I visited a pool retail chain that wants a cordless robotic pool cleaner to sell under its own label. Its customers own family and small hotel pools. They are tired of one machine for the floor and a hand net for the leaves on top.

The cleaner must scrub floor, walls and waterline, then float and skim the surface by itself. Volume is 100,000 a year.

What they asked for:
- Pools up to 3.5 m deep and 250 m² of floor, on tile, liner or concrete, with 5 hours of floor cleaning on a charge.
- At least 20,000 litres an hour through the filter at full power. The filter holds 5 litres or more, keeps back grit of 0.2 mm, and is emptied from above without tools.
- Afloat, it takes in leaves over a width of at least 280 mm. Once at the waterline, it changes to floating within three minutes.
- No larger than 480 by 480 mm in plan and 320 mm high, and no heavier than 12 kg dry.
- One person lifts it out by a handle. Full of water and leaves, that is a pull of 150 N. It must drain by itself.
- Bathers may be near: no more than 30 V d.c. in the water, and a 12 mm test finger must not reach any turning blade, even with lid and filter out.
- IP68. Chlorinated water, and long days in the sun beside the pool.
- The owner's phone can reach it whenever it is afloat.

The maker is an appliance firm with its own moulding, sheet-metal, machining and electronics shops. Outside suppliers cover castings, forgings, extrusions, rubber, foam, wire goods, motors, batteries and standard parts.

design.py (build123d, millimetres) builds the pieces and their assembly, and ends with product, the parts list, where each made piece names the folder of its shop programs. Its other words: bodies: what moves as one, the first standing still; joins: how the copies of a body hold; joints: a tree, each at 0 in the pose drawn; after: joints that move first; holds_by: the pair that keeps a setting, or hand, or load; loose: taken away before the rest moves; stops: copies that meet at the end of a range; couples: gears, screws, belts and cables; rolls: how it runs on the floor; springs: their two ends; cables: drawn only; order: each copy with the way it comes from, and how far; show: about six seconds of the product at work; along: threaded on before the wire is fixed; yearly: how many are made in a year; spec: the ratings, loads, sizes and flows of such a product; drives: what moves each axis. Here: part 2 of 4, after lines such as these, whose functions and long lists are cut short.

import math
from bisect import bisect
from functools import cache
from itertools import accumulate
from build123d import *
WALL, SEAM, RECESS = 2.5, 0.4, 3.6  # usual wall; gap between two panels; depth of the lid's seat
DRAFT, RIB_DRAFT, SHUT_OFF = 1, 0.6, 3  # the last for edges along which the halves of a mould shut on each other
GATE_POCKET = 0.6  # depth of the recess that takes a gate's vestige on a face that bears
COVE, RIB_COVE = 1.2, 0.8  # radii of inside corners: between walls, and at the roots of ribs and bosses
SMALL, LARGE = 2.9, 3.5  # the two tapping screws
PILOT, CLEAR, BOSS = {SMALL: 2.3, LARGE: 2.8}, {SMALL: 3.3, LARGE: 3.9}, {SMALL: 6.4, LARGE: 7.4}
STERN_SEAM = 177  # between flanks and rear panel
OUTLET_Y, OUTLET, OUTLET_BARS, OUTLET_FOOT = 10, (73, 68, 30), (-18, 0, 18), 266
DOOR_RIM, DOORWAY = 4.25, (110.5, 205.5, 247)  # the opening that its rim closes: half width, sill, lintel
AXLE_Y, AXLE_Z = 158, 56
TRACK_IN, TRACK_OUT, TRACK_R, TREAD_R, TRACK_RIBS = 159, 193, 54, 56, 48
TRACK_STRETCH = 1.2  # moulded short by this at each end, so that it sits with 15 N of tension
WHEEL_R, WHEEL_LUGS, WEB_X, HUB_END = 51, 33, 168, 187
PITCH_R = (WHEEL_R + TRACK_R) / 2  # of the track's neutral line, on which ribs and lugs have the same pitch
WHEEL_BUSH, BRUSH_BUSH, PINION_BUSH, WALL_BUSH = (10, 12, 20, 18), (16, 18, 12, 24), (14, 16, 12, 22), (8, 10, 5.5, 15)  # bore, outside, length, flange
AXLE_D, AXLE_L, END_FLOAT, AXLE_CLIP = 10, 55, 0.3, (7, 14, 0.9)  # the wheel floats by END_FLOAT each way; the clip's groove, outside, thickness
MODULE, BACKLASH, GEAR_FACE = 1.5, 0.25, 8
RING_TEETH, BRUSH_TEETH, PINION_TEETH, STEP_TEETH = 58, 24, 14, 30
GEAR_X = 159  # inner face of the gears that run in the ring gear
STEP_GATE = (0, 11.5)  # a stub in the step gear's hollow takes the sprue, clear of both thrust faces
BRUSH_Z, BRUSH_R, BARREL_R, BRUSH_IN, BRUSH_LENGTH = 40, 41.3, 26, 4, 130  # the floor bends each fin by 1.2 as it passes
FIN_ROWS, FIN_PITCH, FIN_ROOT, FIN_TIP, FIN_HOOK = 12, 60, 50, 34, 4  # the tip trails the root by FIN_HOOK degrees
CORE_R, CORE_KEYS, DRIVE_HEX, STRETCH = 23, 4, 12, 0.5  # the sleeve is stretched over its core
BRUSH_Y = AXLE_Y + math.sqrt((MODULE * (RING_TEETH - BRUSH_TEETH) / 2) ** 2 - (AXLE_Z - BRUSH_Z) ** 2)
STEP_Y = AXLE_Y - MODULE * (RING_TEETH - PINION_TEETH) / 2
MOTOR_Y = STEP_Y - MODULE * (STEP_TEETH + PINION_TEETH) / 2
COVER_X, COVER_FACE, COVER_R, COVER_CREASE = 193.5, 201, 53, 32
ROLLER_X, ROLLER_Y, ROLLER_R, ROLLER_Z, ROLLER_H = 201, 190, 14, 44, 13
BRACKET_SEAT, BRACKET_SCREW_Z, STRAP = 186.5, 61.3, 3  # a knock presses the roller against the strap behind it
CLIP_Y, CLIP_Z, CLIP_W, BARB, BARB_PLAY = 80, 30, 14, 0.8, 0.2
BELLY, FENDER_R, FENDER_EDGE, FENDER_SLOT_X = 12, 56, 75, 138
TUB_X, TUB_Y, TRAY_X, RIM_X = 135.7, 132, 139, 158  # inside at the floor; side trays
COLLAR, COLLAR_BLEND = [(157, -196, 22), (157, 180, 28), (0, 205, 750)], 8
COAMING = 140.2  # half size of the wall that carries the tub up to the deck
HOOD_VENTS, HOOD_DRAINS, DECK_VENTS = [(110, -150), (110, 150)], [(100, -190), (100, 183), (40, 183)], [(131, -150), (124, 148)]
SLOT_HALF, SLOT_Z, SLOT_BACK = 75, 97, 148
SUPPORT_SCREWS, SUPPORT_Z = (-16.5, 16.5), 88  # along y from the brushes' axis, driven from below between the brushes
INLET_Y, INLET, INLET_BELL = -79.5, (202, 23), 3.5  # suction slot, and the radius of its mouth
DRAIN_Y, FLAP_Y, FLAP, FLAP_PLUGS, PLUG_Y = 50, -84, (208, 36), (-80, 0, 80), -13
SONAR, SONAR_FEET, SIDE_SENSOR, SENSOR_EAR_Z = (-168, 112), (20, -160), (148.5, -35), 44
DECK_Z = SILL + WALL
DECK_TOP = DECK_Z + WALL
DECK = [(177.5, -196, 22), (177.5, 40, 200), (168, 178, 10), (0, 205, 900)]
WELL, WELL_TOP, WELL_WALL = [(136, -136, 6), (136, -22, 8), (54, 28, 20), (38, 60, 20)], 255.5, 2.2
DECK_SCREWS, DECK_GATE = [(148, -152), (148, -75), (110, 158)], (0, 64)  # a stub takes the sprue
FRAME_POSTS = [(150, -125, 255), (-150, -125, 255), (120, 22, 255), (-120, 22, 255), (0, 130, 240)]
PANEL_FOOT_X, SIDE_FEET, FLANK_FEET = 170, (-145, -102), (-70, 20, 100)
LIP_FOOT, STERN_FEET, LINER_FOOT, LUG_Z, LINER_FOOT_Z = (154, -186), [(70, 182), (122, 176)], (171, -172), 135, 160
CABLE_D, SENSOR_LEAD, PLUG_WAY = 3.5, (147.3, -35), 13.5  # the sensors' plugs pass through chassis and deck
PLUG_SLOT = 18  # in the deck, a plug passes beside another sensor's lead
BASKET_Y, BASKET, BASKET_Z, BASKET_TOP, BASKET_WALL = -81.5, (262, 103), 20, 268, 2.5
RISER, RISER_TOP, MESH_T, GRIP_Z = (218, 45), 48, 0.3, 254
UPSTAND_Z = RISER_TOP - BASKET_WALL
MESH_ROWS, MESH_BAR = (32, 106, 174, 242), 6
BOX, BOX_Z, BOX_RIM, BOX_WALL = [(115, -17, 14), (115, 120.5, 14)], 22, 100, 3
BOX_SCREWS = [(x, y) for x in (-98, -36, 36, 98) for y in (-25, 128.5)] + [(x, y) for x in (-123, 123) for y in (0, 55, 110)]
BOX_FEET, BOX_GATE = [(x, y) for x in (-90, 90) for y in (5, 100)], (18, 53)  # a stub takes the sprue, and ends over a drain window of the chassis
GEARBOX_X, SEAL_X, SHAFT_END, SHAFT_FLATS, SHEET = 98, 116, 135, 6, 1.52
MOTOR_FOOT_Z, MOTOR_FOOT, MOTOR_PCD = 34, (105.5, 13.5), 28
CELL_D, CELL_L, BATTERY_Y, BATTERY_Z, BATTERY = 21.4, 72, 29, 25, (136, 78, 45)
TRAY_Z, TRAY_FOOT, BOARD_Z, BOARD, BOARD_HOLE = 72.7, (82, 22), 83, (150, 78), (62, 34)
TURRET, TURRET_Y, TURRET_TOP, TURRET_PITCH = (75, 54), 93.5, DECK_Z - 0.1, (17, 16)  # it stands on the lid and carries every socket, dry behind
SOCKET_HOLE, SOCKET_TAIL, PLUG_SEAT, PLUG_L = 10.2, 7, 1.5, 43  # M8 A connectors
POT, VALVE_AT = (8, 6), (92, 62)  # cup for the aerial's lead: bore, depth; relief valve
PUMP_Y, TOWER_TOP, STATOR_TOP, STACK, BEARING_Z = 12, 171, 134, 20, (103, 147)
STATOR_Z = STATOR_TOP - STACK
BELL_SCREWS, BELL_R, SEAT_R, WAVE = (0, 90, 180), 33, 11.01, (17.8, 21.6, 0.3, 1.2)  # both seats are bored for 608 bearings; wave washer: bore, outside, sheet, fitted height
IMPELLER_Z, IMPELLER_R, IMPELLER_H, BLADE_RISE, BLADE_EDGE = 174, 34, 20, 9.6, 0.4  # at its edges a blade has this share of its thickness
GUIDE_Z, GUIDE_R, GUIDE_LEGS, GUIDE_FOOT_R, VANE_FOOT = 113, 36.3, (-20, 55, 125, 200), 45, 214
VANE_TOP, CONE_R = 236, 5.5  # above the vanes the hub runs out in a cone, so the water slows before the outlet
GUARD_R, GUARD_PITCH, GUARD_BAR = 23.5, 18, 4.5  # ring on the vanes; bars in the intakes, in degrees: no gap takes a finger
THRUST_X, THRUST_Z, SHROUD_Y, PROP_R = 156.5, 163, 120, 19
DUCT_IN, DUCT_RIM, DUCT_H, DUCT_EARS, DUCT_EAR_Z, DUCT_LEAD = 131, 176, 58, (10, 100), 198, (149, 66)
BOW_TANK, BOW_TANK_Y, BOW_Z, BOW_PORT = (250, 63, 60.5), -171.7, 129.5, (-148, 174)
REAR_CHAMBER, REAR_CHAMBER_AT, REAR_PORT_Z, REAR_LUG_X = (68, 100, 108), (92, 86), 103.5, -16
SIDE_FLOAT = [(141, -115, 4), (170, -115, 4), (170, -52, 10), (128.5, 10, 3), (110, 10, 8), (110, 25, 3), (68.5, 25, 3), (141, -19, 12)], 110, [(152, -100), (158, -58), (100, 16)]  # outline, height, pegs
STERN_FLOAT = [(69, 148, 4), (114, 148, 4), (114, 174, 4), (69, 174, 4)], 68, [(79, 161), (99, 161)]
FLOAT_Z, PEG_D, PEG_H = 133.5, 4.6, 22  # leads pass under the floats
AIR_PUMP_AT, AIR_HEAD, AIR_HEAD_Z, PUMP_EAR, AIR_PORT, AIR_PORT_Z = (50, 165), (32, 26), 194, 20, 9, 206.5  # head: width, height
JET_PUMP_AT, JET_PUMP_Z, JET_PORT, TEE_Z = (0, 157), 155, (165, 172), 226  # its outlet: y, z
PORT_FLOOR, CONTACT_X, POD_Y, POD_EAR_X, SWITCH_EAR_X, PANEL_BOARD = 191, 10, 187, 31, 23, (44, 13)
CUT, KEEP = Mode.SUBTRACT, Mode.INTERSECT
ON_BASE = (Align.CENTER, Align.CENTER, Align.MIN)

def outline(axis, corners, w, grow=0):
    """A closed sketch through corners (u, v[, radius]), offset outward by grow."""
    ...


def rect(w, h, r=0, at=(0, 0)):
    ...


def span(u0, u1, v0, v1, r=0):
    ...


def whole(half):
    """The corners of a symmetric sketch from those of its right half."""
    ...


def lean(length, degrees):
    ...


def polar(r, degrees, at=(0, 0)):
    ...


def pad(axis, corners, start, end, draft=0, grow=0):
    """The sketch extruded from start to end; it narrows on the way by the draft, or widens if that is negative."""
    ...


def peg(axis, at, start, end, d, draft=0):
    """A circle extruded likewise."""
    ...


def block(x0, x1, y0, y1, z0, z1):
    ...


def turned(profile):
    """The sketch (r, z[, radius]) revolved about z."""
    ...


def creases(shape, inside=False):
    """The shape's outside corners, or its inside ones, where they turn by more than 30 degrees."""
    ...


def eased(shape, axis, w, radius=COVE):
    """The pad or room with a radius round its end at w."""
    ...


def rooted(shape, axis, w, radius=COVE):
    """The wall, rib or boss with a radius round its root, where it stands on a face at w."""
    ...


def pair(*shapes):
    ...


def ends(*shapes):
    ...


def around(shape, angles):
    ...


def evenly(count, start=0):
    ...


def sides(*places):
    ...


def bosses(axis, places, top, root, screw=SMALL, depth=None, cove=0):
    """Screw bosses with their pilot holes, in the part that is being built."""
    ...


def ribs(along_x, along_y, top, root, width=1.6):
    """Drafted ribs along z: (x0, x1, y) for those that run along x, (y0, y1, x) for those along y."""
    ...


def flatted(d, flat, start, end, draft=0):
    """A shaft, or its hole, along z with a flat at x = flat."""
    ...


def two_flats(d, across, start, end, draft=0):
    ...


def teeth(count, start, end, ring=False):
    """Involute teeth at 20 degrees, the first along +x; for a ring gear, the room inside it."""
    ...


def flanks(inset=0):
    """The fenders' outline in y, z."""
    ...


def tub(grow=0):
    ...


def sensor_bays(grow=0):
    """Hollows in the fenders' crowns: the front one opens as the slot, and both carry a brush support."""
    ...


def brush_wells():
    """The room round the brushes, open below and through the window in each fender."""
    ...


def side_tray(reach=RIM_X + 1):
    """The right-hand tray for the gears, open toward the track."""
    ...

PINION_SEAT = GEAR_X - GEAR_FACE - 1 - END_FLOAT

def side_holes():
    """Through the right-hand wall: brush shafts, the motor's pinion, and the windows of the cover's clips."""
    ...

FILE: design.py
def axle_horns():
    """The axles' seats reach on to the wheels' hubs, clear of the brush gears."""
    return ends(peg("x", (AXLE_Y, AXLE_Z), WEB_X - END_FLOAT, RIM_X - 1, 16.5, -RIB_DRAFT) - peg("x", (BRUSH_Y, BRUSH_Z), RIM_X, WEB_X, 47, -DRAFT))


def shoulders():
    """Fenders and collar, blended."""
    collar = pad("z", whole(COLLAR), DECK_Z, 90, -DRAFT, -0.5)
    with BuildPart() as both:
        add([pad("x", span(-AXLE_Y - FENDER_R, AXLE_Y + FENDER_R, AXLE_Z - FENDER_R, AXLE_Z + FENDER_R, FENDER_R), -180, 180), collar])
        fillet([edge for edge in both.edges(Select.NEW) if edge.center().Z < DECK_Z - 1], COLLAR_BLEND)
        add(pad("y", whole([(RIM_X, BELLY), (RIM_X, AXLE_Z + FENDER_R), (RIM_X - 1.4, DECK_Z)]), -230, 230), mode=KEEP)
        room = pad("z", whole(COLLAR), DECK_Z, 89, DRAFT, -WALL) - flanks()
        add(room.fillet(COVE, creases(room).filter_by_position(Axis.Z, 0, DECK_Z - 1)), mode=CUT)
    return both.part


SUPPORT_HOLES = [(0, end * BRUSH_Y + y) for end in (1, -1) for y in SUPPORT_SCREWS]


def make_chassis():
    face, crown, floor, coaming = RIM_X - 0.5, AXLE_Z + FENDER_R, BELLY + WALL, rect(2 * COAMING, 2 * COAMING, 8)
    housing = pad("z", span(-SLOT_HALF - 2, SLOT_HALF + 2, -194, -SLOT_BACK + 2.2, 8), DECK_Z, 100, -RIB_DRAFT)
    with BuildPart() as chassis:
        add(shoulders())
        add(rooted(pad("z", coaming, DECK_Z, crown - 1, -RIB_DRAFT) - pad("z", coaming, DECK_Z, crown - 2, RIB_DRAFT, -2.2), "z", crown, 1))
        add(brush_wells(), mode=CUT)
        add([shape & flanks(WALL / 2) for shape in sensor_bays(WALL) + [peg("z", at, SUPPORT_Z, SLOT_Z + 4, BOSS[SMALL], -RIB_DRAFT) for at in SUPPORT_HOLES]])
        add([housing, rooted(housing, "z", crown) & block(-RIM_X, RIM_X, -AXLE_Y, 0, SLOT_Z, DECK_Z)])
        add([rooted(bay, "z", crown - WALL) & block(-RIM_X, RIM_X, -AXLE_Y, AXLE_Y, SLOT_Z, crown) for bay in (bay & block(-RIM_X, RIM_X, -230, 230, 0, crown) for bay in sensor_bays(WALL))])
        add([tub(), *(eased(bay, "z", SLOT_Z) for bay in sensor_bays()), pad("y", span(-SLOT_HALF + 1, SLOT_HALF - 1, SLOT_Z, 150, 11), -205, -183)], mode=CUT)
        add(pair(side_tray()), mode=CUT)
        add([pad("z", span(x - 1.5, x + 1.5, -215, -206, 1.2), 77.5, 100) for x in (-FENDER_SLOT_X, FENDER_SLOT_X)], mode=CUT)
        # seats for axles, brush bushes, gear pins and the side sensors
        seats = ends(peg("x", (AXLE_Y, AXLE_Z), RIM_X, TRAY_X, 16.8, -RIB_DRAFT), peg("x", (BRUSH_Y, BRUSH_Z), face, TRAY_X, 22.5, -RIB_DRAFT))
        seats += [peg("x", (STEP_Y, AXLE_Z), GEAR_X - GEAR_FACE - 0.5, TRAY_X, 16, -RIB_DRAFT), peg("x", (SIDE_SENSOR[1], SENSOR_EAR_Z), SIDE_SENSOR[0] - 1.25, TRAY_X, BOSS[SMALL], -RIB_DRAFT)]
        seats += [peg("x", (MOTOR_Y, AXLE_Z), PINION_SEAT, TRAY_X, PINION_BUSH[3] - 0.5, -RIB_DRAFT)]
        webs = [(span(AXLE_Y - 0.9, AXLE_Y + 0.9, BELLY + 1.3, AXLE_Z + FENDER_R - 1.3), RIM_X - 2), (span(AXLE_Y, AXLE_Y + FENDER_R - 1.3, AXLE_Z - 0.9, AXLE_Z + 0.9), RIM_X - 2), (span(STEP_Y + 6, AXLE_Y, AXLE_Z - 0.9, AXLE_Z + 0.9), RIM_X - 9)]
        add(pair(*(rooted(shape, "x", TRAY_X, RIB_COVE) for shape in seats + ends(*(pad("x", web, x, TRAY_X, -RIB_DRAFT) for web, x in webs))), *axle_horns()))
        bores = ends(peg("x", (AXLE_Y, AXLE_Z), WEB_X, TRAY_X, AXLE_D - 0.06), peg("x", (BRUSH_Y, BRUSH_Z), face, RIM_X - BRUSH_BUSH[2], BRUSH_BUSH[1]))
        bores += [peg("x", (STEP_Y, AXLE_Z), GEAR_X, TRAY_X, 9.94), peg("x", (SIDE_SENSOR[1], SENSOR_EAR_Z), RIM_X, TRAY_X, PILOT[SMALL])]
        add(pair(*bores, *side_holes()), mode=CUT)
        add(pair(peg("z", SIDE_SENSOR, 0, 20, 14.4), peg("z", SENSOR_LEAD, 105, crown + 2, PLUG_WAY)), mode=CUT)
        add([peg("z", at, 105, crown + 1, 8) for at in sides(*HOOD_VENTS)] + [peg("z", at, 90, crown, 3) for at in sides(*HOOD_DRAINS)], mode=CUT)  # air out of the fenders' crowns, water off their backs
        # floor: suction slot with its upstand, basket pads, drain
        add(rooted(pad("z", rect(INLET[0] + 4.4, INLET[1] + 4.4, 5, (0, INLET_Y)), UPSTAND_Z, BELLY + 1, -DRAFT), "z", floor))
        add([pad("z", rect(16, 2, 0, (x, BASKET_Y + y)), BASKET_Z, BELLY + 1, -DRAFT) for x in (-110, 110) for y in (-36, 36)])
        add([pad("z", rect(2, 6, 0, (x, BASKET_Y + basket_inside(BASKET[1] / 2, BASKET_Z) + BASKET_WALL + 3.3)), BASKET_Z + 6, BELLY + 1, -DRAFT) for x in (-110, 110)])
        add(ribs([(-136, 136, y) for y in (-24, 22, 82, 116)], [(-24, 22, x) for x in (-60, 0, 60)] + [(82, 133, x) for x in (-60, 0, 60)], BELLY + 5.5, BELLY + 1))
        add(rooted(pad("z", rect(*INLET, 3, (0, INLET_Y)), UPSTAND_Z, BELLY - 1, -DRAFT), "z", BELLY, INLET_BELL), mode=CUT)
        add([pad("z", rect(44, 14, 3, (x, DRAIN_Y + 3)), 0, 20) for x in (-75, -25, 25, 75)] + [peg("z", (x, DRAIN_Y - PLUG_Y + 2), 0, 20, 3.6) for x in FLAP_PLUGS], mode=CUT)
        add([peg("z", at, 0, 20, CLEAR[LARGE]) for at in BOX_FEET], mode=CUT)
        add([peg("z", at, SUPPORT_Z, SUPPORT_Z + 7.3, PILOT[SMALL], 0.5) for at in SUPPORT_HOLES], mode=CUT)
        bosses("z", sides(*DECK_SCREWS), DECK_Z, AXLE_Z + FENDER_R - 1, LARGE, 13)
        bosses("z", sides(SONAR_FEET), SLOT_Z + 8, SLOT_Z)
        add(block(-SLOT_HALF - 5, -SLOT_HALF + 5, -160, -155, 116, 130), mode=CUT)  # way for the sonar's lead
    return chassis.part


def well_room(grow=0):
    return pad("z", whole(WELL), WELL_TOP + 1, DECK_Z - 1, -RIB_DRAFT, grow)


def doorway(grow=0):
    return pad("z", span(-DOORWAY[0], DOORWAY[0], -145, -130), DOORWAY[1], 270, -SHUT_OFF, grow)


def basket_guides():
    """Ribs in the well's mouth, behind the basket and beside it."""
    x, y = BASKET[0] / 2, BASKET_Y + BASKET[1] / 2
    return pair(*ribs([(x - 9, x + 6, y + 1)] + [(x + 0.3, x + 6, BASKET_Y + s * 38) for s in (1, -1)], [], WELL_TOP - 20, WELL_TOP))


def post_room(at, top, grow=0):
    return peg("z", at, top + grow, DECK_Z - 1, 8.6 + 2 * grow, -RIB_DRAFT)


POSTS = [((x, y), z, LARGE) for x, y, z in FRAME_POSTS] + [(at, LINER_FOOT_Z, SMALL) for at in sides(LINER_FOOT)]


def chamber_lugs(at):
    return [(at[0] + REAR_LUG_X, at[1] + s * (REAR_CHAMBER[1] / 2 + 5)) for s in (1, -1)]


CHAMBER_LUGS, BOW_LUGS = [lug for at in sides(REAR_CHAMBER_AT) for lug in chamber_lugs(at)], sides((BOW_TANK[0] / 2 + 5, BOW_TANK_Y))
PUMP_LUGS = sides(*((AIR_PUMP_AT[0], AIR_PUMP_AT[1] + s * PUMP_EAR) for s in (1, -1)), (PUMP_EAR - 4, JET_PUMP_AT[1] - PUMP_EAR))
PANEL_FEET = sides(*((PANEL_FOOT_X, y) for y in SIDE_FEET + FLANK_FEET))


def make_deck():
    with BuildPart() as deck:
        add(pad("z", whole(DECK), DECK_Z, DECK_TOP))
        add(rooted(well_room(WELL_WALL) & block(-200, 200, -200, 200, DECK_TOP - 1, WELL_TOP), "z", DECK_TOP))
        add([rooted(post_room(at, top - 11, 2), "z", DECK_TOP) & pad("z", whole(DECK), DECK_Z, 300) for at, top, _ in POSTS])
        add([peg("z", at, top, top - 10, BOSS[screw], -RIB_DRAFT) for at, top, screw in POSTS])
        add([well_room(), *(post_room(at, top - 11) for at, top, _ in POSTS), *(peg("z", at, top, top - 12, PILOT[screw], 0.5) for at, top, screw in POSTS)], mode=CUT)
        add(basket_guides())
        add([doorway(), pad("z", rect(*TURRET, 5, (0, TURRET_Y)), 120, 130, 0, -2.2)], mode=CUT)
        bosses("z", [*sides(LIP_FOOT, *STERN_FEET), *CHAMBER_LUGS, *PUMP_LUGS], LUG_Z, DECK_TOP - 1, SMALL, 8)
        add([peg("z", at, DECK_Z - 5, DECK_Z + 1, BOSS[SMALL], -RIB_DRAFT) for at in BOW_LUGS] + [peg("z", DECK_GATE, DECK_Z - 5, DECK_Z + 1, 4, -DRAFT)])
        bosses("z", BOW_LUGS, BOW_Z, DECK_TOP - 1, SMALL, 7.3)
        for at in sides(*SIDE_FLOAT[2], *STERN_FLOAT[2]):
            add([peg("z", at, FLOAT_Z + PEG_H, DECK_TOP - 1, PEG_D, -RIB_DRAFT), pad("z", rect(1.5, 10, 0, at), FLOAT_Z, DECK_TOP - 1, -DRAFT)])
        add([peg("z", at, FLOAT_Z, DECK_TOP - 1, BOSS[SMALL], -RIB_DRAFT) for at in PANEL_FEET])
        add([peg("z", at, DECK_Z, LUG_Z, PILOT[SMALL], 0.5) for at in PANEL_FEET], mode=CUT)
        add([peg("z", at, 120, 130, CLEAR[LARGE]) for at in sides(*DECK_SCREWS)], mode=CUT)
        add([peg("z", at, 120, 130, 8) for at in sides(*DECK_VENTS)] + [pad("z", rect(PLUG_WAY, PLUG_SLOT, PLUG_WAY / 2, at), 120, 130) for at in sides(SENSOR_LEAD)], mode=CUT)
    return deck.part


# ---------------------------------------------------------------- running gear; what turns about x is built along z, with z = x of the right-hand side


LOOP_HALF = AXLE_Y - TRACK_STRETCH


def on_loop(s):
    """The place s along the track's neutral line, from its rear end: x points outward there."""
    quarter = math.pi * PITCH_R / 2
    turn, s = divmod(s + quarter, 2 * quarter + 2 * LOOP_HALF)
    if s <= 2 * quarter:
        return Rot(0, 0, 180 * turn) * Pos(LOOP_HALF, 0) * Rot(0, 0, math.degrees(s / PITCH_R) - 90)
    return Rot(0, 0, 180 * turn) * Pos(LOOP_HALF - s + 2 * quarter, 0) * Rot(0, 0, 90)


def make_track():
    length = 2 * math.pi * PITCH_R + 4 * LOOP_HALF
    with BuildPart() as track:
        with BuildSketch(Plane.XY.offset(TRACK_IN)):
            SlotCenterToCenter(2 * LOOP_HALF, 2 * TRACK_R)
            with Locations(*(on_loop(length * k / TRACK_RIBS) * Pos(TREAD_R - 1.8, 0) for k in range(TRACK_RIBS))):
                RectangleRounded(3.6, 3.2, 1.2)
            SlotCenterToCenter(2 * LOOP_HALF, 2 * WHEEL_R, mode=CUT)
            with Locations(*(on_loop(length * k / (2 * TRACK_RIBS)) * Pos(WHEEL_R - 0.7, 0) for k in range(2 * TRACK_RIBS))):
                Trapezoid(4.4, 3.6, 75, rotation=90)  # driving ribs
        extrude(amount=TRACK_OUT - TRACK_IN)
    return track.part


def make_wheel():
    inner, outer, web = TRACK_IN + 0.7, TRACK_OUT - 3, WEB_X + WALL
    with BuildPart() as wheel:
        add(turned([(45.5, inner), (47.9, inner), (48, WEB_X + 1), (47.8, outer), (45.7, outer), (45.5, web, COVE), (8.8, web, COVE), (8.6, HUB_END), (6, HUB_END), (6, HUB_END - 7), (6.12, WEB_X), (45.5, WEB_X)]))
        add(peg("z", (0, 0), WEB_X - GEAR_FACE, WEB_X, 93) - teeth(RING_TEETH, WEB_X - GEAR_FACE, WEB_X, ring=True))
        lug = span(47, WHEEL_R, -1.35, 1.35)
        add(around(pad("z", lug, WEB_X + 1, inner, 0.55) + pad("z", lug, WEB_X + 1, outer, 0.55), evenly(WHEEL_LUGS, 180 / WHEEL_LUGS)))
        add(around(rooted(pad("z", span(8, 46, -0.8, 0.8), web, web + 4, DRAFT), "z", web, RIB_COVE), evenly(6, 30)))  # spokes
        add(around(pad("z", [(15, -4, 2), (37, -15, 3), (37, 15, 3), (15, 4, 2)], WEB_X - 1, web + 1), evenly(6)), mode=CUT)
    return wheel.part


def make_step_gear():
    wheel, end, ring = GEAR_X - GEAR_FACE, GEAR_X + GEAR_FACE - 0.5, WEB_X - 0.3
    with BuildPart() as gear:
        add([teeth(STEP_TEETH, wheel, GEAR_X), teeth(PINION_TEETH, GEAR_X, end)])
        add(peg("z", (0, 0), end, ring, 16.4, 10))  # runs against the wheel's web
        add(turned([(7.8, wheel), (18.4, wheel), (18.3, GEAR_X - WALL, COVE), (7.9, GEAR_X - WALL, COVE)]), mode=CUT)
        add(peg("z", STEP_GATE, wheel, GEAR_X - 1, 2.8, -DRAFT))
        add(turned([(0, wheel), (5.6, wheel), (5.16, wheel + 0.5), (5.1, wheel + 5), (5.1, end - 4.5), (5.17, ring), (0, ring)]), mode=CUT)
    return gear.part


PINION_FROM = SEAL_X + 9


def make_pinion():
    """It runs in a bush of the chassis, and floats on the two flats of the motor's shaft."""
    face, hub = GEAR_X - GEAR_FACE, PINION_BUSH[0] / 2 - 0.06
    with BuildPart() as pinion:
        add([teeth(PINION_TEETH, face, GEAR_X - 0.5), turned([(0, face), (hub, face), (hub - 0.12, TRAY_X - 0.5), (hub - 0.5, PINION_FROM), (0, PINION_FROM)])])
        add([two_flats(8.6, SHAFT_FLATS + 0.4, SHAFT_END + END_FLOAT, PINION_FROM, -0.55), peg("z", (0, 0), SHAFT_END + END_FLOAT + WALL, GEAR_X, 9.4, -RIB_DRAFT)], mode=CUT)
    return pinion.part


def hexagon(flats):
    return [polar(flats / math.sqrt(3), angle) for angle in evenly(6)]


BRUSH_END = BRUSH_IN + BRUSH_LENGTH


def make_brush_gear():
    end, journal = GEAR_X + GEAR_FACE, RIM_X - 8
    with BuildPart() as gear:
        add(teeth(BRUSH_TEETH, GEAR_X, end))
        add(turned([(0, GEAR_X), (7.92, GEAR_X), (7.83, journal), (7.1, BRUSH_END + 0.5), (0, BRUSH_END + 0.5)]))
        add(pad("z", hexagon(DRIVE_HEX), BRUSH_END + 0.5, BRUSH_END - 15, RIB_DRAFT))
        add(turned([(13.8, end), (13.8, end + 0.6), (15.3, end + 0.6), (15.5, end)]))  # runs against the wheel's web
        add(turned([(0, end), (13.8, end), (13.7, GEAR_X + WALL), (5.4, GEAR_X + WALL), (4.7, BRUSH_END + 2), (3.7, BRUSH_END), (3.4, BRUSH_END - 12.5), (0, BRUSH_END - 12.5)]), mode=CUT)
    return gear.part


def brush_keys(grow=0):
    """Lugs of the end plug, which pass through the core into the sleeve."""
    return around(pad("z", span(CORE_R - 3, BARREL_R - 0.2 + 3 * grow, -1.4, 1.4), BRUSH_END - 1 + 10 * grow, BRUSH_END - 8 - grow, SHUT_OFF, grow + lean(10 * grow, SHUT_OFF)), evenly(CORE_KEYS, 15))


def flood_holes(r, z):
    """In both ends of a brush, so that it fills and drains."""
    return [peg("z", polar(r, angle), z - 0.5, z + WALL + 0.5, 7) for angle in evenly(6, 30)]


def core_radius(z):
    return CORE_R + lean(z - BRUSH_IN, 0.55)


def make_brush_sleeve():
    end = BRUSH_END - WALL
    with BuildPart() as sleeve:
        add(turned([(CORE_R - STRETCH, BRUSH_IN), (BARREL_R, BRUSH_IN), (BARREL_R, end), (core_radius(end) - STRETCH, end)]))
        ridge = [(BARREL_R + 5, 1.15), (BARREL_R + 5.8, 1.7), (BARREL_R + 6.6, 1.1)]
        section = [(BARREL_R - 1, -1.3), *((r, -t) for r, t in ridge), (BRUSH_R - 4, -0.9), (BRUSH_R - 0.3, -3.6), (BRUSH_R - 0.15, -2.2), (BRUSH_R - 3.6, 1), *ridge[::-1], (BARREL_R - 1, 1.3)]
        blade = pad("z", section, BRUSH_IN, end)
        for row, angle in enumerate(evenly(FIN_ROWS, FIN_HOOK)):
            first = BRUSH_IN + (6 - 2 * FIN_PITCH / FIN_ROWS * row) % FIN_PITCH
            middles = [z for z in (first + k * FIN_PITCH for k in (-1, 0, 1, 2)) if BRUSH_IN - 10 < z < end + 10]
            fins = [pad("y", [(BARREL_R - 2, z - FIN_ROOT / 2 - 1), (BRUSH_R + 1, z - FIN_TIP / 2), (BRUSH_R + 1, z + FIN_TIP / 2), (BARREL_R - 2, z + FIN_ROOT / 2 + 1)], -6, 6) for z in middles]
            add([(blade & fin).rotate(Axis.Z, angle) for fin in fins])
        add(brush_keys(0.1), mode=CUT)
    return sleeve.part


def make_brush_core():
    end = BRUSH_END - WALL
    with BuildPart() as core:
        add(turned([(3.15, BRUSH_IN + 0.5), (3.65, BRUSH_IN), (CORE_R - 0.8, BRUSH_IN), (CORE_R, BRUSH_IN + 1), (core_radius(end), end), (core_radius(end) - 2.4, end), (CORE_R - 2.4, BRUSH_IN + WALL), (5.6, BRUSH_IN + WALL), (5.4, BRUSH_IN + 14), (3.15, BRUSH_IN + 14)]))
        add(brush_keys(0.1) + flood_holes(16.5, BRUSH_IN), mode=CUT)
    return core.part


def make_brush_plug():
    face, r = BRUSH_END - WALL, core_radius(BRUSH_END) - 2.65
    with BuildPart() as plug:
        add(turned([(0, BRUSH_END), (BARREL_R, BRUSH_END), (BARREL_R, face), (r, face), (r - 0.1, face - 6.5), (r - 0.6, face - 7), (r - 1.9, face - 7), (r - 2.1, face), (9, face), (8.8, BRUSH_END - 16), (0, BRUSH_END - 16)]))
        add(brush_keys())
        add([pad("z", hexagon(DRIVE_HEX + 0.25), BRUSH_END + 0.5, BRUSH_END - 17, RIB_DRAFT), *flood_holes(14.5, face)], mode=CUT)
    return plug.part


def make_brush_support():
    """About its own middle in x and y; it hangs under the fender's crown."""
    with BuildPart() as support:
        add(pad("z", rect(3.4, 25), SUPPORT_Z - 1, BRUSH_Z, RIB_DRAFT))
        add(pair(peg("x", (0, BRUSH_Z), 0, BRUSH_IN - 0.5, 12, DRAFT)) + [peg("x", (0, BRUSH_Z), -1.15, 1.15, 23.8)])
        add(pair(pad("x", rect(2 * SUPPORT_SCREWS[1] + 8, 2 * WALL, 0, (0, SUPPORT_Z)), 0, 5, DRAFT) & block(0, 10, -30, 30, 80, SUPPORT_Z)))
        add([peg("x", (0, BRUSH_Z), -5, 5, 5.94), *(peg("z", (0, y), SUPPORT_Z, SUPPORT_Z - 3, CLEAR[SMALL]) for y in SUPPORT_SCREWS)], mode=CUT)
    return support.part


def cover_dish(wall=0):
    """The right-hand track cover's outside, or its hollow; z is counted from the axles."""
    rings = [(COVER_X - wall, COVER_R - wall + wall * 0.05), (COVER_X + 2 - wall * 0.7, COVER_R - 0.05 - wall), (COVER_X + 2.8 - wall * 0.9, COVER_R - 2.5 - wall * 0.8), (COVER_FACE - 0.3 - wall, COVER_CREASE - wall / 4), (COVER_FACE - wall, COVER_CREASE - 8)]
    return Solid.make_loft([outline("x", rect(2 * (AXLE_Y + r), 2 * r, r), x) for x, r in rings], True)


WINDOW_LOW, WINDOW_HIGH = ROLLER_Z - AXLE_Z - 2.1, ROLLER_Z + ROLLER_H - AXLE_Z + 10.1  # at the bracket's seat


def roller_windows():
    a, b = ROLLER_Y - ROLLER_R, ROLLER_Y + ROLLER_R
    return ends(pad("x", [(a, WINDOW_LOW, 2.6), (b, WINDOW_LOW, 2.6), (b, WINDOW_HIGH, 6.6), (a, WINDOW_HIGH, 6.6)], BRACKET_SEAT, COVER_FACE + 1, -SHUT_OFF))


CLIP_ROOT = COVER_FACE - 2
CLIP_CATCH = TUB_X + 0.1

def make_track_cover():
    floor = COVER_FACE - WALL
    with BuildPart() as cover:
        add(cover_dish() - cover_dish(WALL))
        # ribs, clips, sockets on the axles' ends, posts that keep the pinion in, and straps for the rollers
        strips = [rect(270, 1.4, 0, (0, z)) for z in (-14, 14)] + [rect(1.4, 84, 0, (y, 0)) for y in (-135, -108, -54, 0, 54, 108, 135)]
        add([rooted(pad("x", strip, COVER_X - 2, COVER_FACE, -RIB_DRAFT), "x", floor, RIB_COVE) & (cover_dish(WALL / 2) + block(180, COVER_X, -140, 140, -50, 50)) for strip in strips])
        for s in (1, -1):
            arm = pad("x", rect(CLIP_W, 1.8, 0, (CLIP_Y, s * CLIP_Z)), CLIP_CATCH - 4, CLIP_ROOT, -0.55)
            catch, edge = TUB_X + lean(AXLE_Z + s * CLIP_Z - BELLY - WALL, 0.55) - BARB_PLAY, CLIP_Z + 1.1
            ramp = [(CLIP_CATCH - 4, CLIP_Z + 0.5), (CLIP_CATCH - 4, CLIP_Z + 0.95), (catch - 1, edge + BARB), (catch, edge + BARB), (catch, CLIP_Z + 0.5)]  # a square ledge, since the cover keeps the track on; pressing the arm frees it
            barb = pad("y", [(x, s * z) for x, z in ramp], CLIP_Y - 6, CLIP_Y + 6)
            gusset = pad("x", rect(1.1, 20, 0, (CLIP_Y, s * 22)), 150, CLIP_ROOT, -0.55) & pad("y", [(156, s * (CLIP_Z - 0.5)), (CLIP_ROOT, s * (CLIP_Z - 0.5)), (CLIP_ROOT, s * 14), (COVER_X - 2, s * 14)], CLIP_Y - 2, CLIP_Y + 2)
            root = pad("x", rect(CLIP_W - 2, 1.6, 0, (CLIP_Y, s * (CLIP_Z + 1.2))), COVER_X - 1, CLIP_ROOT, -DRAFT)
            add(ends(rooted(arm, "x", floor, RIB_COVE).fuse(barb, rooted(root, "x", floor, RIB_COVE), gusset)))
        add(ends(rooted(peg("x", (AXLE_Y, 0), COVER_X - 3, CLIP_ROOT, AXLE_D + 4, -DRAFT), "x", floor, RIB_COVE) - peg("x", (AXLE_Y, 0), COVER_X - 4, floor, AXLE_D + 0.4, 0.5)))
        add(ends(rooted(peg("x", (MOTOR_Y, 0), GEAR_X, CLIP_ROOT, 13, -0.55) - peg("x", (MOTOR_Y, 0), GEAR_X, floor, 10.6, 0.55), "x", floor, RIB_COVE)))
        add(ends(pad("x", span(ROLLER_Y - 7, ROLLER_Y + 7, WINDOW_LOW - 2.7, WINDOW_HIGH + 2.7, 1), BRACKET_SEAT - STRAP, COVER_FACE, -DRAFT) & (cover_dish(WALL / 2) + block(180, COVER_X + 1, 0, 230, -50, 50))))
        add(ends(peg("x", (ROLLER_Y, BRACKET_SCREW_Z - AXLE_Z), BRACKET_SEAT - STRAP, BRACKET_SEAT, CLEAR[SMALL])) + roller_windows(), mode=CUT)
    return cover.part


BRACKET_KEY_Z = AXLE_Z + WINDOW_HIGH - 0.3


def make_roller_bracket():
    """About the roller's axis; +x is outboard."""
    low, back = ROLLER_Z + ROLLER_H + 0.5, BRACKET_SEAT - ROLLER_X
    with BuildPart() as bracket:
        add(turned([(0, low), (ROLLER_R - 1, low), (ROLLER_R - 1.2, low + 8.5, 5.5), (0, low + 8.5)]))
        add(pad("z", span(back, back + WALL, -6, 6), low, BRACKET_KEY_Z, 0.55))  # lies under the strap's upper leg, and can't turn
        add(pad("z", span(back - 1, back + WALL + 1, -2, 2), BRACKET_KEY_Z - GATE_POCKET, BRACKET_KEY_Z, -30), mode=CUT)  # for the gate
        add(turned([(3.9, low - 1), (ROLLER_R - 3.4, low - 1), (ROLLER_R - 3.6, low + 6, 3), (4, low + 6)]), mode=CUT)
        add([pad("z", span(back + 1, -10.4, -2.9, 2.9), low, low + 7, 0.55), pad("z", span(-10.5, -3.5, -2.8, 2.8), low + 6.5, low, 0.55), peg("z", (0, 0), low + 1, ROLLER_Z + 2.7, 7.8, 0.55)])  # screw boss and axle
        add([peg("z", (0, 0), ROLLER_Z + 2, low + 6, PILOT[SMALL] + 0.1, 0.5), peg("x", (0, BRACKET_SCREW_Z), back, back + 7.7, PILOT[SMALL])], mode=CUT)
    return bracket.part


def make_guide_roller():
    top = ROLLER_Z + ROLLER_H
    with BuildPart() as roller:
        add(turned([(ROLLER_R - 2.2, ROLLER_Z), (ROLLER_R - 0.15, ROLLER_Z, 1.5), (ROLLER_R, top, 1), (4, top), (3.9, ROLLER_Z + 3), (5.9, ROLLER_Z + 3), (6.1, top - WALL, COVE), (ROLLER_R - 2.4, top - WALL, COVE)]))
        add(around(pad("z", rect(1.6, 1.2, 0, (ROLLER_R + 0.1, 0)), ROLLER_Z - 1, top - 2, RIB_DRAFT), evenly(12)), mode=CUT)  # tread
    return roller.part


# ---------------------------------------------------------------- basket


def basket_shape(inset=0, past=0):
    return pad("z", rect(*BASKET, 5, (0, BASKET_Y)), BASKET_TOP + past, BASKET_Z + inset, 0.55, -inset)


def basket_inside(half, z):
    return half - BASKET_WALL - lean(BASKET_TOP - z, 0.55)


def basket_windows():
    """Openings behind the mesh, wall by wall."""
    def panes(half, count, rows):
        width = 2 * half / count
        return [span(-half + k * width + MESH_BAR / 2, -half + (k + 1) * width - MESH_BAR / 2, a + MESH_BAR / 2, b - MESH_BAR / 2) for k in range(count) for a, b in zip(rows, rows[1:])]

    x, y = BASKET[0] / 2, BASKET[1] / 2
    weir = span(1 - DOORWAY[0], DOORWAY[0] - 1, DOORWAY[1] + 0.7, DOORWAY[2] - 0.7, 3)  # what is skimmed comes in here
    return {
        "+Y": [pad("y", p, BASKET_Y + y - 5, BASKET_Y + y + 1) for p in panes(x - 10, 4, MESH_ROWS)],
        "-Y": [pad("y", p, BASKET_Y - y + 5, BASKET_Y - y - 1) for p in panes(x - 10, 4, MESH_ROWS[:-1]) + [weir]],
        **{name: [pad("x", [(u + BASKET_Y, v) for u, v, _ in p], s * (x - 5), s * (x + 1)) for p in panes(y - 10, 1, MESH_ROWS)] + [peg("x", (BASKET_Y, GRIP_Z), s * (x - 3), s * (x + 1), CLEAR[SMALL])] for name, s in (("+X", 1), ("-X", -1))},
    }


def riser(inset=0):
    return pad("z", rect(*RISER, 3, (0, INLET_Y - 3)), RISER_TOP - inset, BASKET_Z + 1 - inset, -DRAFT, -inset)


def make_basket():
    with BuildPart() as basket:
        add(basket_shape() - basket_shape(BASKET_WALL, 1))
        add(riser())
        add([riser(BASKET_WALL), pad("z", rect(*INLET, 3, (0, INLET_Y)), 40, 50), *(peg("z", (x, FLAP_Y + PLUG_Y), 40, 50, 3.6) for x in FLAP_PLUGS)], mode=CUT)
        add([w for wall in basket_windows().values() for w in wall], mode=CUT)
    return basket.part


def mesh_corners(length, rows):
    return rect(length - 18, rows[-1] - rows[0] + 4, 2, (0, (rows[-1] - rows[0]) / 2))


MESHES = {"Rear mesh": (BASKET[0], MESH_ROWS), "Front mesh": (BASKET[0], MESH_ROWS[:-1]), "Side mesh": (BASKET[1], MESH_ROWS)}


def make_mesh(name):
    with BuildPart() as mesh:  # 150 micron polypropylene cloth, drawn without its pores
        add(pad("z", mesh_corners(*MESHES[name]), 0, MESH_T))
    return mesh.part


def make_basket_grip():
    half = basket_inside(BASKET[0] / 2, GRIP_Z) - 0.06
    with BuildPart() as grip:
        add(pad("z", rect(2 * half - 16, 20), GRIP_Z + 6, GRIP_Z - 5, -DRAFT) - pad("z", rect(2 * half - 20.5, 15.5), GRIP_Z + 3.5, GRIP_Z - 6, -DRAFT))
        add(pair(peg("x", (0, GRIP_Z), half - 9, half, 7)))
        add(pair(peg("x", (0, GRIP_Z), half - 8.5, half, PILOT[SMALL]), peg("z", (half - 20, 0), GRIP_Z, GRIP_Z + 7, 6)), mode=CUT)  # screws, air vents
    return grip.part


def make_flap():
    """Lies on z = 0, and hinges on three plugs that are pulled through the wall below it."""
    with BuildPart() as flap:
        add(pad("z", rect(*FLAP, 3), 0, 2))  # lifts at full suction, and stays nearly shut while skimming
        add([Pos(x, PLUG_Y) * turned([(0, 0), (1.75, 0), (1.75, -WALL), (2.4, -WALL), (1, -WALL - 3), (0, -WALL - 3)]) for x in FLAP_PLUGS])
    return flap.part


# ---------------------------------------------------------------- dry box and main pump


def box_room(grow=0, top=BOX_RIM + 1):
    floor = BOX_Z + BOX_WALL - grow
    return eased(pad("z", whole(BOX), top, floor, DRAFT, grow - BOX_WALL + lean(top - BOX_RIM, DRAFT) * (1 if top > BOX_RIM else -1)), "z", floor, BOX_WALL / 2 + grow)


def box_flange(start, end):
    return pad("z", whole(BOX), start, end, 0, 11.6)


def seal_seats():
    """Through the right-hand wall: a bush centres the motor's shaft just behind its seal."""
    at = (MOTOR_Y, AXLE_Z)
    return [peg("x", at, SEAL_X, SEAL_X + 9, 22), peg("x", at, SEAL_X - 1, SEAL_X + 1, WALL_BUSH[3] + 0.4), peg("x", at, SEAL_X - 7, SEAL_X, WALL_BUSH[1])]


GROOVE_Z = BOX_RIM - 2.4
MOTOR_FEET = sides(*((MOTOR_FOOT[0], MOTOR_Y + s * MOTOR_FOOT[1]) for s in (1, -1)))
TRAY_FEET = sides(*((TRAY_FOOT[0], BATTERY_Y + s * TRAY_FOOT[1]) for s in (1, -1)))


def make_dry_box():
    floor = BOX_Z + BOX_WALL
    with BuildPart() as box:
        add([box_room(BOX_WALL, BOX_RIM), box_flange(GROOVE_Z - 2.6, GROOVE_Z)])
        add(rooted(box_room(BOX_WALL, BOX_RIM), "z", GROOVE_Z - 2.6, BOX_WALL / 2))
        add(rooted(pad("z", whole(BOX), GROOVE_Z, BOX_RIM, 0, 6), "z", GROOVE_Z, RIB_COVE))
        add(eased(pad("z", whole(BOX), GROOVE_Z, BOX_RIM, 0, 4) - pad("z", whole(BOX), GROOVE_Z, BOX_RIM), "z", GROOVE_Z, RIB_COVE), mode=CUT)  # the seal's groove
        add([peg("z", at, BOX_RIM, BOX_RIM - 11, BOSS[SMALL], RIB_DRAFT) for at in BOX_SCREWS] + [peg("z", BOX_GATE, BELLY + WALL, BOX_Z + 1, 4, -DRAFT)])
        add([rooted(peg("z", at, BELLY + WALL, BOX_Z + 1, BOSS[LARGE], -DRAFT), "z", BOX_Z, RIB_COVE) for at in BOX_FEET])
        add(pair(peg("x", (MOTOR_Y, AXLE_Z), SEAL_X + 8, SEAL_X - 3, 27, -DRAFT)))
        fillet(box.edges(Select.NEW), RIB_COVE)
        add([rooted(rib, "z", BOX_Z, RIB_COVE) for rib in ribs([], [(-10, 113.5, x) for x in range(-99, 100, 18)], BOX_Z - 4, BOX_Z + 1, 2.2)])  # against 3.5 m of water; open at their ends, they trap no air
        add([box_room(), *pair(*seal_seats())], mode=CUT)
        add([peg("z", at, BOX_RIM, BOX_RIM - 12, PILOT[SMALL], 0.5) for at in BOX_SCREWS] + [peg("z", at, BELLY, BOX_Z + 0.3, PILOT[LARGE]) for at in BOX_FEET], mode=CUT)
        bosses("z", MOTOR_FEET, MOTOR_FOOT_Z, floor)
        bosses("z", TRAY_FEET, MOTOR_FOOT_Z, floor, cove=RIB_COVE)
        add([rooted(pad("z", rect(2, 24, 0, (x, MOTOR_Y)), AXLE_Z - 18.1, floor, -DRAFT), "z", floor, RIB_COVE) for x in (-50, 50)])  # under the motors' cans
        add([pad("z", rect(60, 1.8, 0, (0, BATTERY_Y + s * (BATTERY[1] / 2 + 1.1))), floor + 4, floor, -DRAFT) for s in (1, -1)])  # battery cradle
    return box.part


def box_seal_path(w):
    return outline("z", whole(BOX), w, 2)


def make_box_seal():
    with BuildPart() as seal:  # 3 x 3, squeezed to 2.4
        path = box_seal_path(GROOVE_Z + 1.2)
        with BuildSketch(Plane(path @ 0, x_dir=(0, 0, 1), z_dir=path % 0)):
            RectangleRounded(3, 3, 1.3)
        sweep(path=path)
    return seal.part


LID_TOP = BOX_RIM + BOX_WALL
TOWER = [(14, TOWER_TOP), (14.4, 146.5, 2), (27.8, 143, 4), (28.6, LID_TOP)]  # outside: r, z
SHOULDER_Z = BEARING_Z[1] + 7
GUIDE_FEET = [polar(GUIDE_FOOT_R, angle, (0, PUMP_Y)) for angle in GUIDE_LEGS]
BELL_FEET = [polar(BELL_R, angle, (0, PUMP_Y)) for angle in BELL_SCREWS]


def on_turret(column, row):
    return column * TURRET_PITCH[0], TURRET_Y + row * TURRET_PITCH[1]


def turret(inset=0):
    return pad("z", rect(*TURRET, 8, (0, TURRET_Y)), BOX_RIM, TURRET_TOP - inset, DRAFT, -inset)


# The right-hand sockets, in the order of the main board's plugs: door or front sonar, side sensor, thruster, rear panel or charge, air pump
SIDE_SOCKETS = [on_turret(1.5, -1), on_turret(1.5, 0), on_turret(1.5, 1), on_turret(0.5, 1), on_turret(0.5, 0)]
JET_SOCKET, POT_AT = on_turret(0.5, -1), on_turret(-0.5, -1)
SOCKET_HOLES = [*sides(*SIDE_SOCKETS), JET_SOCKET]


def make_box_lid():
    centre = Pos(0, PUMP_Y)
    with BuildPart() as lid:
        add([box_flange(BOX_RIM, LID_TOP), centre * rooted(turned([(0, LID_TOP), (0, TOWER_TOP), *TOWER]), "z", LID_TOP, BOX_WALL / 2)])
        add([peg("z", at, LID_TOP + 7.5, LID_TOP, BOSS[SMALL], -DRAFT) for at in BELL_FEET] + [rooted(turret(), "z", LID_TOP, BOX_WALL / 2), peg("z", POT_AT, TURRET_TOP + POT[1], TURRET_TOP, POT[0] + 3.6, -DRAFT)])
        add(pair(*(rooted(rib, "z", LID_TOP, RIB_COVE) for rib in ribs([(56, 116, y) for y in (-10, 12, 32)] + [(34, 80, 72), (36, 116, 93.5), (34, 116, 114)], [(-18, 122, 60)], LID_TOP + 7, LID_TOP - 1, 2.2))))
        room = [(0, BOX_RIM), (25.5, BOX_RIM), (25.03, STATOR_TOP - 8), (25.03, STATOR_TOP), (24.4, STATOR_TOP), (24.3, 140.3, COVE), (11.6, 144), (SEAT_R + 0.01, BEARING_Z[1] - 1), (SEAT_R + 0.01, SHOULDER_Z), (9, SHOULDER_Z), (9, SHOULDER_Z + WALL), (11, SHOULDER_Z + WALL), (11, TOWER_TOP - 0.5), (11.5, TOWER_TOP), (0, TOWER_TOP)]
        add(centre * turned(room), mode=CUT)  # stator, upper bearing, two seals
        bosses("z", GUIDE_FEET, GUIDE_Z, LID_TOP, SMALL, 10)
        add([peg("z", at, BOX_RIM, LID_TOP + 5, PILOT[SMALL], 0.5) for at in BELL_FEET] + [peg("z", at, BOX_RIM, LID_TOP, CLEAR[SMALL]) for at in BOX_SCREWS], mode=CUT)
        add([eased(turret(BOX_WALL), "z", TURRET_TOP - BOX_WALL, 1), peg("z", POT_AT, TURRET_TOP + POT[1], TURRET_TOP, POT[0], DRAFT), peg("z", POT_AT, BOX_RIM, TURRET_TOP, 2.4)], mode=CUT)
        add([peg("z", at, BOX_RIM, TURRET_TOP, SOCKET_HOLE) for at in (*SOCKET_HOLES, VALVE_AT)], mode=CUT)
    return lid.part


def make_end_bell():
    low, floor = BOX_RIM - WALL, BEARING_Z[0] - WAVE[3]
    with BuildPart() as bell:
        add(turned([(9, floor - WALL), (14, floor - WALL), (14.2, low), (25.2, low), (25.2, BOX_RIM), (25.15, BOX_RIM + 3), (24.8, BOX_RIM + 4), (22.9, BOX_RIM + 4), (22.8, BOX_RIM), (16.7, BOX_RIM), (16.5, floor), (13.6, floor), (13.4, BEARING_Z[0] + 7.5), (11.4, BEARING_Z[0] + 7.5), (SEAT_R, BEARING_Z[0] + 7), (SEAT_R, floor), (9, floor)]))
        add(around(pad("z", span(23, BELL_R + 4.5, -4.5, 4.5, 2), low, BOX_RIM), BELL_SCREWS))
        add(around(pad("y", [(24, low), (25.54, low), (25.54, BOX_RIM), (25.5, BOX_RIM + 2.2), (24, BOX_RIM + 3.5)], -0.6, 0.6), evenly(8, 22.5)))  # crush ribs centre it in the lid
        add([peg("z", polar(BELL_R, angle), low, BOX_RIM, CLEAR[SMALL]) for angle in BELL_SCREWS] + [peg("z", polar(19.8, 45), low, BOX_RIM, 5)], mode=CUT)  # screws; the phase leads
    return bell.part


# Pump shaft: diameter of each step and the z where it ends, from the lower end up; 608 bearings and 8 mm lip seals run on the ends
SHAFT_FROM, SHAFT_TO, SHAFT_FLAT, SHAFT_TAP = BEARING_Z[0], IMPELLER_Z + IMPELLER_H - 6, 3, 7
SHAFT_STEPS = [(8.008, BEARING_Z[0] + 7), (10, STATOR_Z - 3), (12, STATOR_Z - 1), (9.95, BEARING_Z[1]), (8.008, BEARING_Z[1] + 8), (7.98, SHAFT_TO)]


def make_pump_shaft():
    profile, z = [(0, SHAFT_FROM), (3.5, SHAFT_FROM)], SHAFT_FROM + 0.5
    for d, to in SHAFT_STEPS:
        profile += [(d / 2, z), (d / 2, z := to)]
    with BuildPart() as shaft:
        add(turned([*profile[:-1], (profile[-1][0], SHAFT_TO - 1.5), (3.4, SHAFT_TO), (0, SHAFT_TO)]))
        add([block(SHAFT_FLAT, 6, -6, 6, IMPELLER_Z, SHAFT_TO), turned([(0, SHAFT_TO), (2, SHAFT_TO), (1.5, SHAFT_TO - 0.87), (1.5, SHAFT_TO - SHAFT_TAP), (1.25, SHAFT_TO - SHAFT_TAP), (1.25, SHAFT_TO - SHAFT_TAP - 3), (0, SHAFT_TO - SHAFT_TAP - 3.75)])], mode=CUT)
    return shaft.part


def blade(r0, r1, sweep_, z0, z1, below, above, start=0, edge=1):
    """A screw surface between two radii that rises from z0 to z1 over the sweep, thickened below and above; edge: the share of that left at both ends."""
    shares = [(k / 5, 1 - (1 - edge) * (2 * k / 5 - 1) ** 2) for k in range(6)]
    return Solid.make_loft([outline("y", span(r0, r1, z0 + (z1 - z0) * f - below * t, z0 + (z1 - z0) * f + above * t), 0).rotate(Axis.Z, start + sweep_ * f) for f, t in shares])


def under_blade(r0, r1, sweep_, z0, z1, depth):
    """The room below a blade's middle; past the blade's upper end it leans back down to z0."""
    turn = math.copysign(BLADE_RAMP, sweep_)
    ramp = Solid.make_loft([outline("y", span(r0, r1, z0 - depth, z), 0).rotate(Axis.Z, sweep_ + turn * k) for k, z in enumerate((z1, z0))], True)
    return blade(r0, r1, sweep_, z0, z1, depth + z1 - z0, 0) + ramp


def hub_skirt(r, sweep_, z0, z1, foot_z):
    """Under each blade the hub leans the other way, so that both halves of the mould draw."""
    return under_blade(r - 1, r + 1, sweep_, z0, z1, 10) & peg("z", (0, 0), foot_z, z1, 2 * r + 0.1, -RIB_DRAFT)


BLADE_RAMP = 6  # degrees of turn over which the parting falls from one blade's end toward the next
IMPELLER_BLADES, PROP_BLADES = (3, -60), (3, 75)  # count, sweep; the impeller is left-handed, so its drag tightens its screw
BLADE_Z = IMPELLER_Z + 2, IMPELLER_Z + 2 + BLADE_RISE


def make_impeller():
    top = IMPELLER_Z + IMPELLER_H
    with BuildPart() as impeller:
        add(turned([(0, top), (12.9, top, 2), (13.2, IMPELLER_Z), (10.9, IMPELLER_Z), (10.5, top - WALL), (6.5, top - WALL), (6.3, IMPELLER_Z), (0, IMPELLER_Z)]))
        count, turn = IMPELLER_BLADES
        add(around(blade(11.8, IMPELLER_R, turn, *BLADE_Z, 1.3, 1.3, edge=BLADE_EDGE) + hub_skirt(13.2, turn, *BLADE_Z, IMPELLER_Z), evenly(count)))
        add([flatted(8.04, SHAFT_FLAT + 0.02, SHAFT_TO, IMPELLER_Z, -0.55), peg("z", (0, 0), SHAFT_TO, top, 3.3), peg("z", (0, 0), SHAFT_TO + WALL, top, 7)], mode=CUT)
    return impeller.part


GUIDE_TOP, INTAKE_TOP = OUTLET_FOOT - 0.2, IMPELLER_Z - 7


def guide_radius(z):
    return GUIDE_R - lean(z - GUIDE_Z, DRAFT)


def guide_wall(share=1):
    """All inside this share of the wall, which flares round the intakes."""
    r = guide_radius(INTAKE_TOP) + share * WALL
    return turned([(0, GUIDE_Z), (r + lean(INTAKE_TOP - GUIDE_Z, SHUT_OFF), GUIDE_Z), (r, INTAKE_TOP), (guide_radius(GUIDE_TOP) + share * WALL, GUIDE_TOP), (0, GUIDE_TOP)])


def guide_below(z):
    return peg("z", (0, 0), GUIDE_Z, z, 4 * GUIDE_R)


def guide_bore():
    """It is narrowest at the vanes' upper edge, where the halves of the mould meet."""
    knee, r = IMPELLER_Z + IMPELLER_H, guide_radius(GUIDE_TOP)
    upper = turned([(0, knee), (guide_radius(knee), knee), (r - lean(GUIDE_TOP - VANE_TOP, RIB_DRAFT), VANE_TOP), (r, GUIDE_TOP), (0, GUIDE_TOP)])
    return (guide_wall(0) & guide_below(knee)) + upper


def guide_intakes():
    """Slots between the legs."""
    slots = []
    for a, b in zip(GUIDE_LEGS, (*GUIDE_LEGS[1:], GUIDE_LEGS[0] + 360)):
        room = b - a - 20 + GUARD_BAR
        count = round(room / GUARD_PITCH)
        starts = [a + 10 + room * k / count for k in range(count)]
        slots += [pad("z", [polar(r, start + turn) for r, turn in ((30, 0), (45, 0), (45, room / count - GUARD_BAR), (30, room / count - GUARD_BAR))], INTAKE_TOP, GUIDE_Z - 1, -0.55) for start in starts]
    return slots


def make_flow_guide():
    top = VANE_TOP
    with BuildPart() as guide:
        add(guide_wall() & guide_below(top))
        add([guide_bore(), *guide_intakes()], mode=CUT)
        add(around(pad("z", span(GUIDE_R + WALL, GUIDE_FOOT_R + 4.5, -5, 5, 1), GUIDE_Z, GUIDE_Z + WALL), GUIDE_LEGS))
        add(turned([(13.1, top), (12.8, VANE_FOOT - 4), (11.2, VANE_FOOT - 4), (10.9, top)]))  # hub
        add(around(pad("z", span(12.2, guide_radius(top) + 1.5, -1.1, 1.1), top, VANE_FOOT, 0.55), evenly(6)))  # straightening vanes
        fillet([edge for edge in guide.edges(Select.NEW) if edge.length > 20], RIB_COVE)
        add(turned([(GUARD_R - 0.8, top), (GUARD_R + 0.8, top), (GUARD_R + 0.65, top - 10), (GUARD_R - 0.65, top - 10)]))
        add(guide_wall().cut(guide_bore(), guide_below(top)))  # up to the lid
        add(turned([(0, GUIDE_TOP), (CONE_R, GUIDE_TOP), (13.1, top), (10.9, top), (CONE_R - 1.6, GUIDE_TOP - WALL, COVE), (0, GUIDE_TOP - WALL)]))  # the hub's cone
        add([peg("z", (-1.6, 0), GUIDE_TOP - 3, GUIDE_TOP, 2.5)] + [peg("z", polar(GUIDE_FOOT_R, angle), GUIDE_Z, GUIDE_Z + 3, CLEAR[SMALL]) for angle in GUIDE_LEGS], mode=CUT)  # air vent, screws
    return guide.part


BRACKET_HALF, BRACKET_TOP, BRACKET_TOE, BRACKET_BEND, BRACKET_BORE, BRACKET_HOLE = 18.5, 19, 11.5, 1.52, 22.1, 3.2


def make_motor_bracket():
    """About the motor's axis, x outboard from the gearbox's face."""
    low = MOTOR_FOOT_Z - AXLE_Z
    with BuildPart() as bracket:
        add(pad("y", [(0, BRACKET_TOP), (0, low, BRACKET_BEND + SHEET), (BRACKET_TOE, low), (BRACKET_TOE, low + SHEET), (SHEET, low + SHEET, BRACKET_BEND), (SHEET, BRACKET_TOP)], -BRACKET_HALF, BRACKET_HALF))
        with BuildSketch(Plane.YZ):
            Circle(BRACKET_BORE / 2)
            for angle in (45, 135):
                SlotCenterToCenter(MOTOR_PCD, BRACKET_HOLE, rotation=angle)
        extrude(amount=SHEET, mode=CUT)
        add([peg("z", (MOTOR_FOOT[0] - GEARBOX_X, s * MOTOR_FOOT[1]), low - 1, low + 2, BRACKET_HOLE) for s in (1, -1)], mode=CUT)
    return bracket.part


BOARD_HOLES = [(x * BOARD_HOLE[0], y * BOARD_HOLE[1]) for x in (1, -1) for y in (1, -1)]
FOAM = (120, 60, 4)  # squeezed by a third


def tray_room(grow=0):
    return eased(pad("z", rect(BATTERY[0] + 1, 120), TRAY_Z + grow, MOTOR_FOOT_Z, -DRAFT, grow), "z", TRAY_Z + grow, COVE + grow)


def tray_width():
    return pad("z", rect(200, BOARD[1]), BOARD_Z, MOTOR_FOOT_Z - 1, -SHUT_OFF, -0.8)


def make_board_tray():
    """Bridges the battery, holds it down and carries the main board; about the battery's middle."""
    with BuildPart() as tray:
        add([rooted(tray_room(WALL), "z", MOTOR_FOOT_Z + WALL), pad("z", rect(2 * TRAY_FOOT[0] + 10, 100), MOTOR_FOOT_Z, MOTOR_FOOT_Z + WALL)])
        add(tray_width(), mode=KEEP)
        add([tray_room(), *(peg("z", (x, y - BATTERY_Y), 30, 40, CLEAR[SMALL]) for x, y in TRAY_FEET)], mode=CUT)
        bosses("z", BOARD_HOLES, BOARD_Z, TRAY_Z + WALL, SMALL, 8.5, RIB_COVE)
    return tray.part


def make_battery_pad():
    with BuildPart() as foam:
        add(pad("z", rect(*FOAM[:2], 4), 0, FOAM[2]))
    return foam.part


def make_main_board():
    with BuildPart() as board:
        with BuildSketch():
            Rectangle(*BOARD)
            with Locations(*BOARD_HOLES):
                Circle(1.6, mode=CUT)
        extrude(amount=1.6)
    return board.part


def make_panel_board():
    with BuildPart() as board:
        Box(*PANEL_BOARD, 1.6, align=ON_BASE)
    return board.part


# ---------------------------------------------------------------- thrusters and buoyancy


def duct_room(grow=0):
    """The right-hand trough from the intake to the grille, open toward the flank."""
    ramp = pad("z", [(DUCT_RIM + 10, -68), (DUCT_IN + WALL, 10, 40), (DUCT_IN + WALL, 200), (DUCT_RIM + 10, 200)], 120, 210, 0, grow)
    room = ramp & pad("x", span(-100, 220, THRUST_Z - DUCT_H / 2 + WALL, THRUST_Z + DUCT_H / 2 - WALL), DUCT_RIM + 5, DUCT_IN - 1, RIB_DRAFT, grow)
    return room.fillet(COVE + grow, creases(room).filter_by_position(Axis.X, 0, DUCT_RIM).filter_by_position(Axis.Y, -100, STERN_SEAM))


def duct_bounds():
    return pad("x", span(-100, STERN_SEAM - 1, 100, 220), DUCT_RIM, DUCT_IN - 2, SHUT_OFF)


def duct_notch():
    """For the motor's lead."""
    return pad("x", rect(5, 8, 0, (DUCT_LEAD[1], THRUST_Z + DUCT_H / 2)), DUCT_LEAD[0] - 3, DUCT_RIM + 1, -SHUT_OFF)


@cache
def make_duct():
    with BuildPart() as duct:
        add(duct_room(WALL) & duct_bounds())
        add([pad("x", rect(10, 14, 3, (y, DUCT_EAR_Z - 2)), DUCT_RIM, DUCT_RIM - WALL) for y in DUCT_EARS])
        add([duct_room(), *(peg("x", (y, DUCT_EAR_Z), DUCT_RIM - 3, DUCT_RIM + 1, CLEAR[SMALL]) for y in DUCT_EARS)], mode=CUT)
        add([pad("x", rect(1.6, 20, 0, (y, THRUST_Z + s * 16.5)), DUCT_IN + 1, DUCT_IN + 7, DRAFT) for y in (SHROUD_Y - 0.95, SHROUD_Y + WALL + 0.95) for s in (1, -1)])  # slot for the shroud
        add(duct_notch(), mode=CUT)
        add(peg("y", (THRUST_X, THRUST_Z), SHROUD_Y + WALL, SHROUD_Y + 20, 2 * PROP_R + 6.6), mode=CUT)
    return duct.part


def make_left_duct():
    with BuildPart() as duct:
        mirror(make_duct(), about=Plane.YZ)
    return duct.part


THRUSTER_SCREW = 6.5


def make_shroud():
    """About the thruster's axis, z toward the tail, x outboard."""
    half = DUCT_H / 2 - WALL - 0.65
    with BuildPart() as shroud:
        add(pad("z", span(DUCT_IN + WALL + 0.15 - THRUST_X, 23.5, -half, half, 1), 0, WALL))
        add(rooted(peg("z", (0, 0), 1, 19, 2 * PROP_R + 5.6, RIB_DRAFT), "z", WALL, RIB_COVE))
        add(peg("z", (0, 0), -1, 20, 2 * PROP_R + 1.6, -RIB_DRAFT), mode=CUT)
        add([peg("z", (0, 0), 0, WALL, 20), *around(block(9, PROP_R + 1.5, -1, 1, 0, WALL), evenly(4, 45))])
        add([peg("z", (0, 0), 0, 3, 6), *(peg("z", at, 0, 3, 2.8) for at in sides((THRUSTER_SCREW, 0)))], mode=CUT)
    return shroud.part


PROP_Z, PROP_GATE = (6, 16), (3.1, 0)  # the gate is sunk below the nut
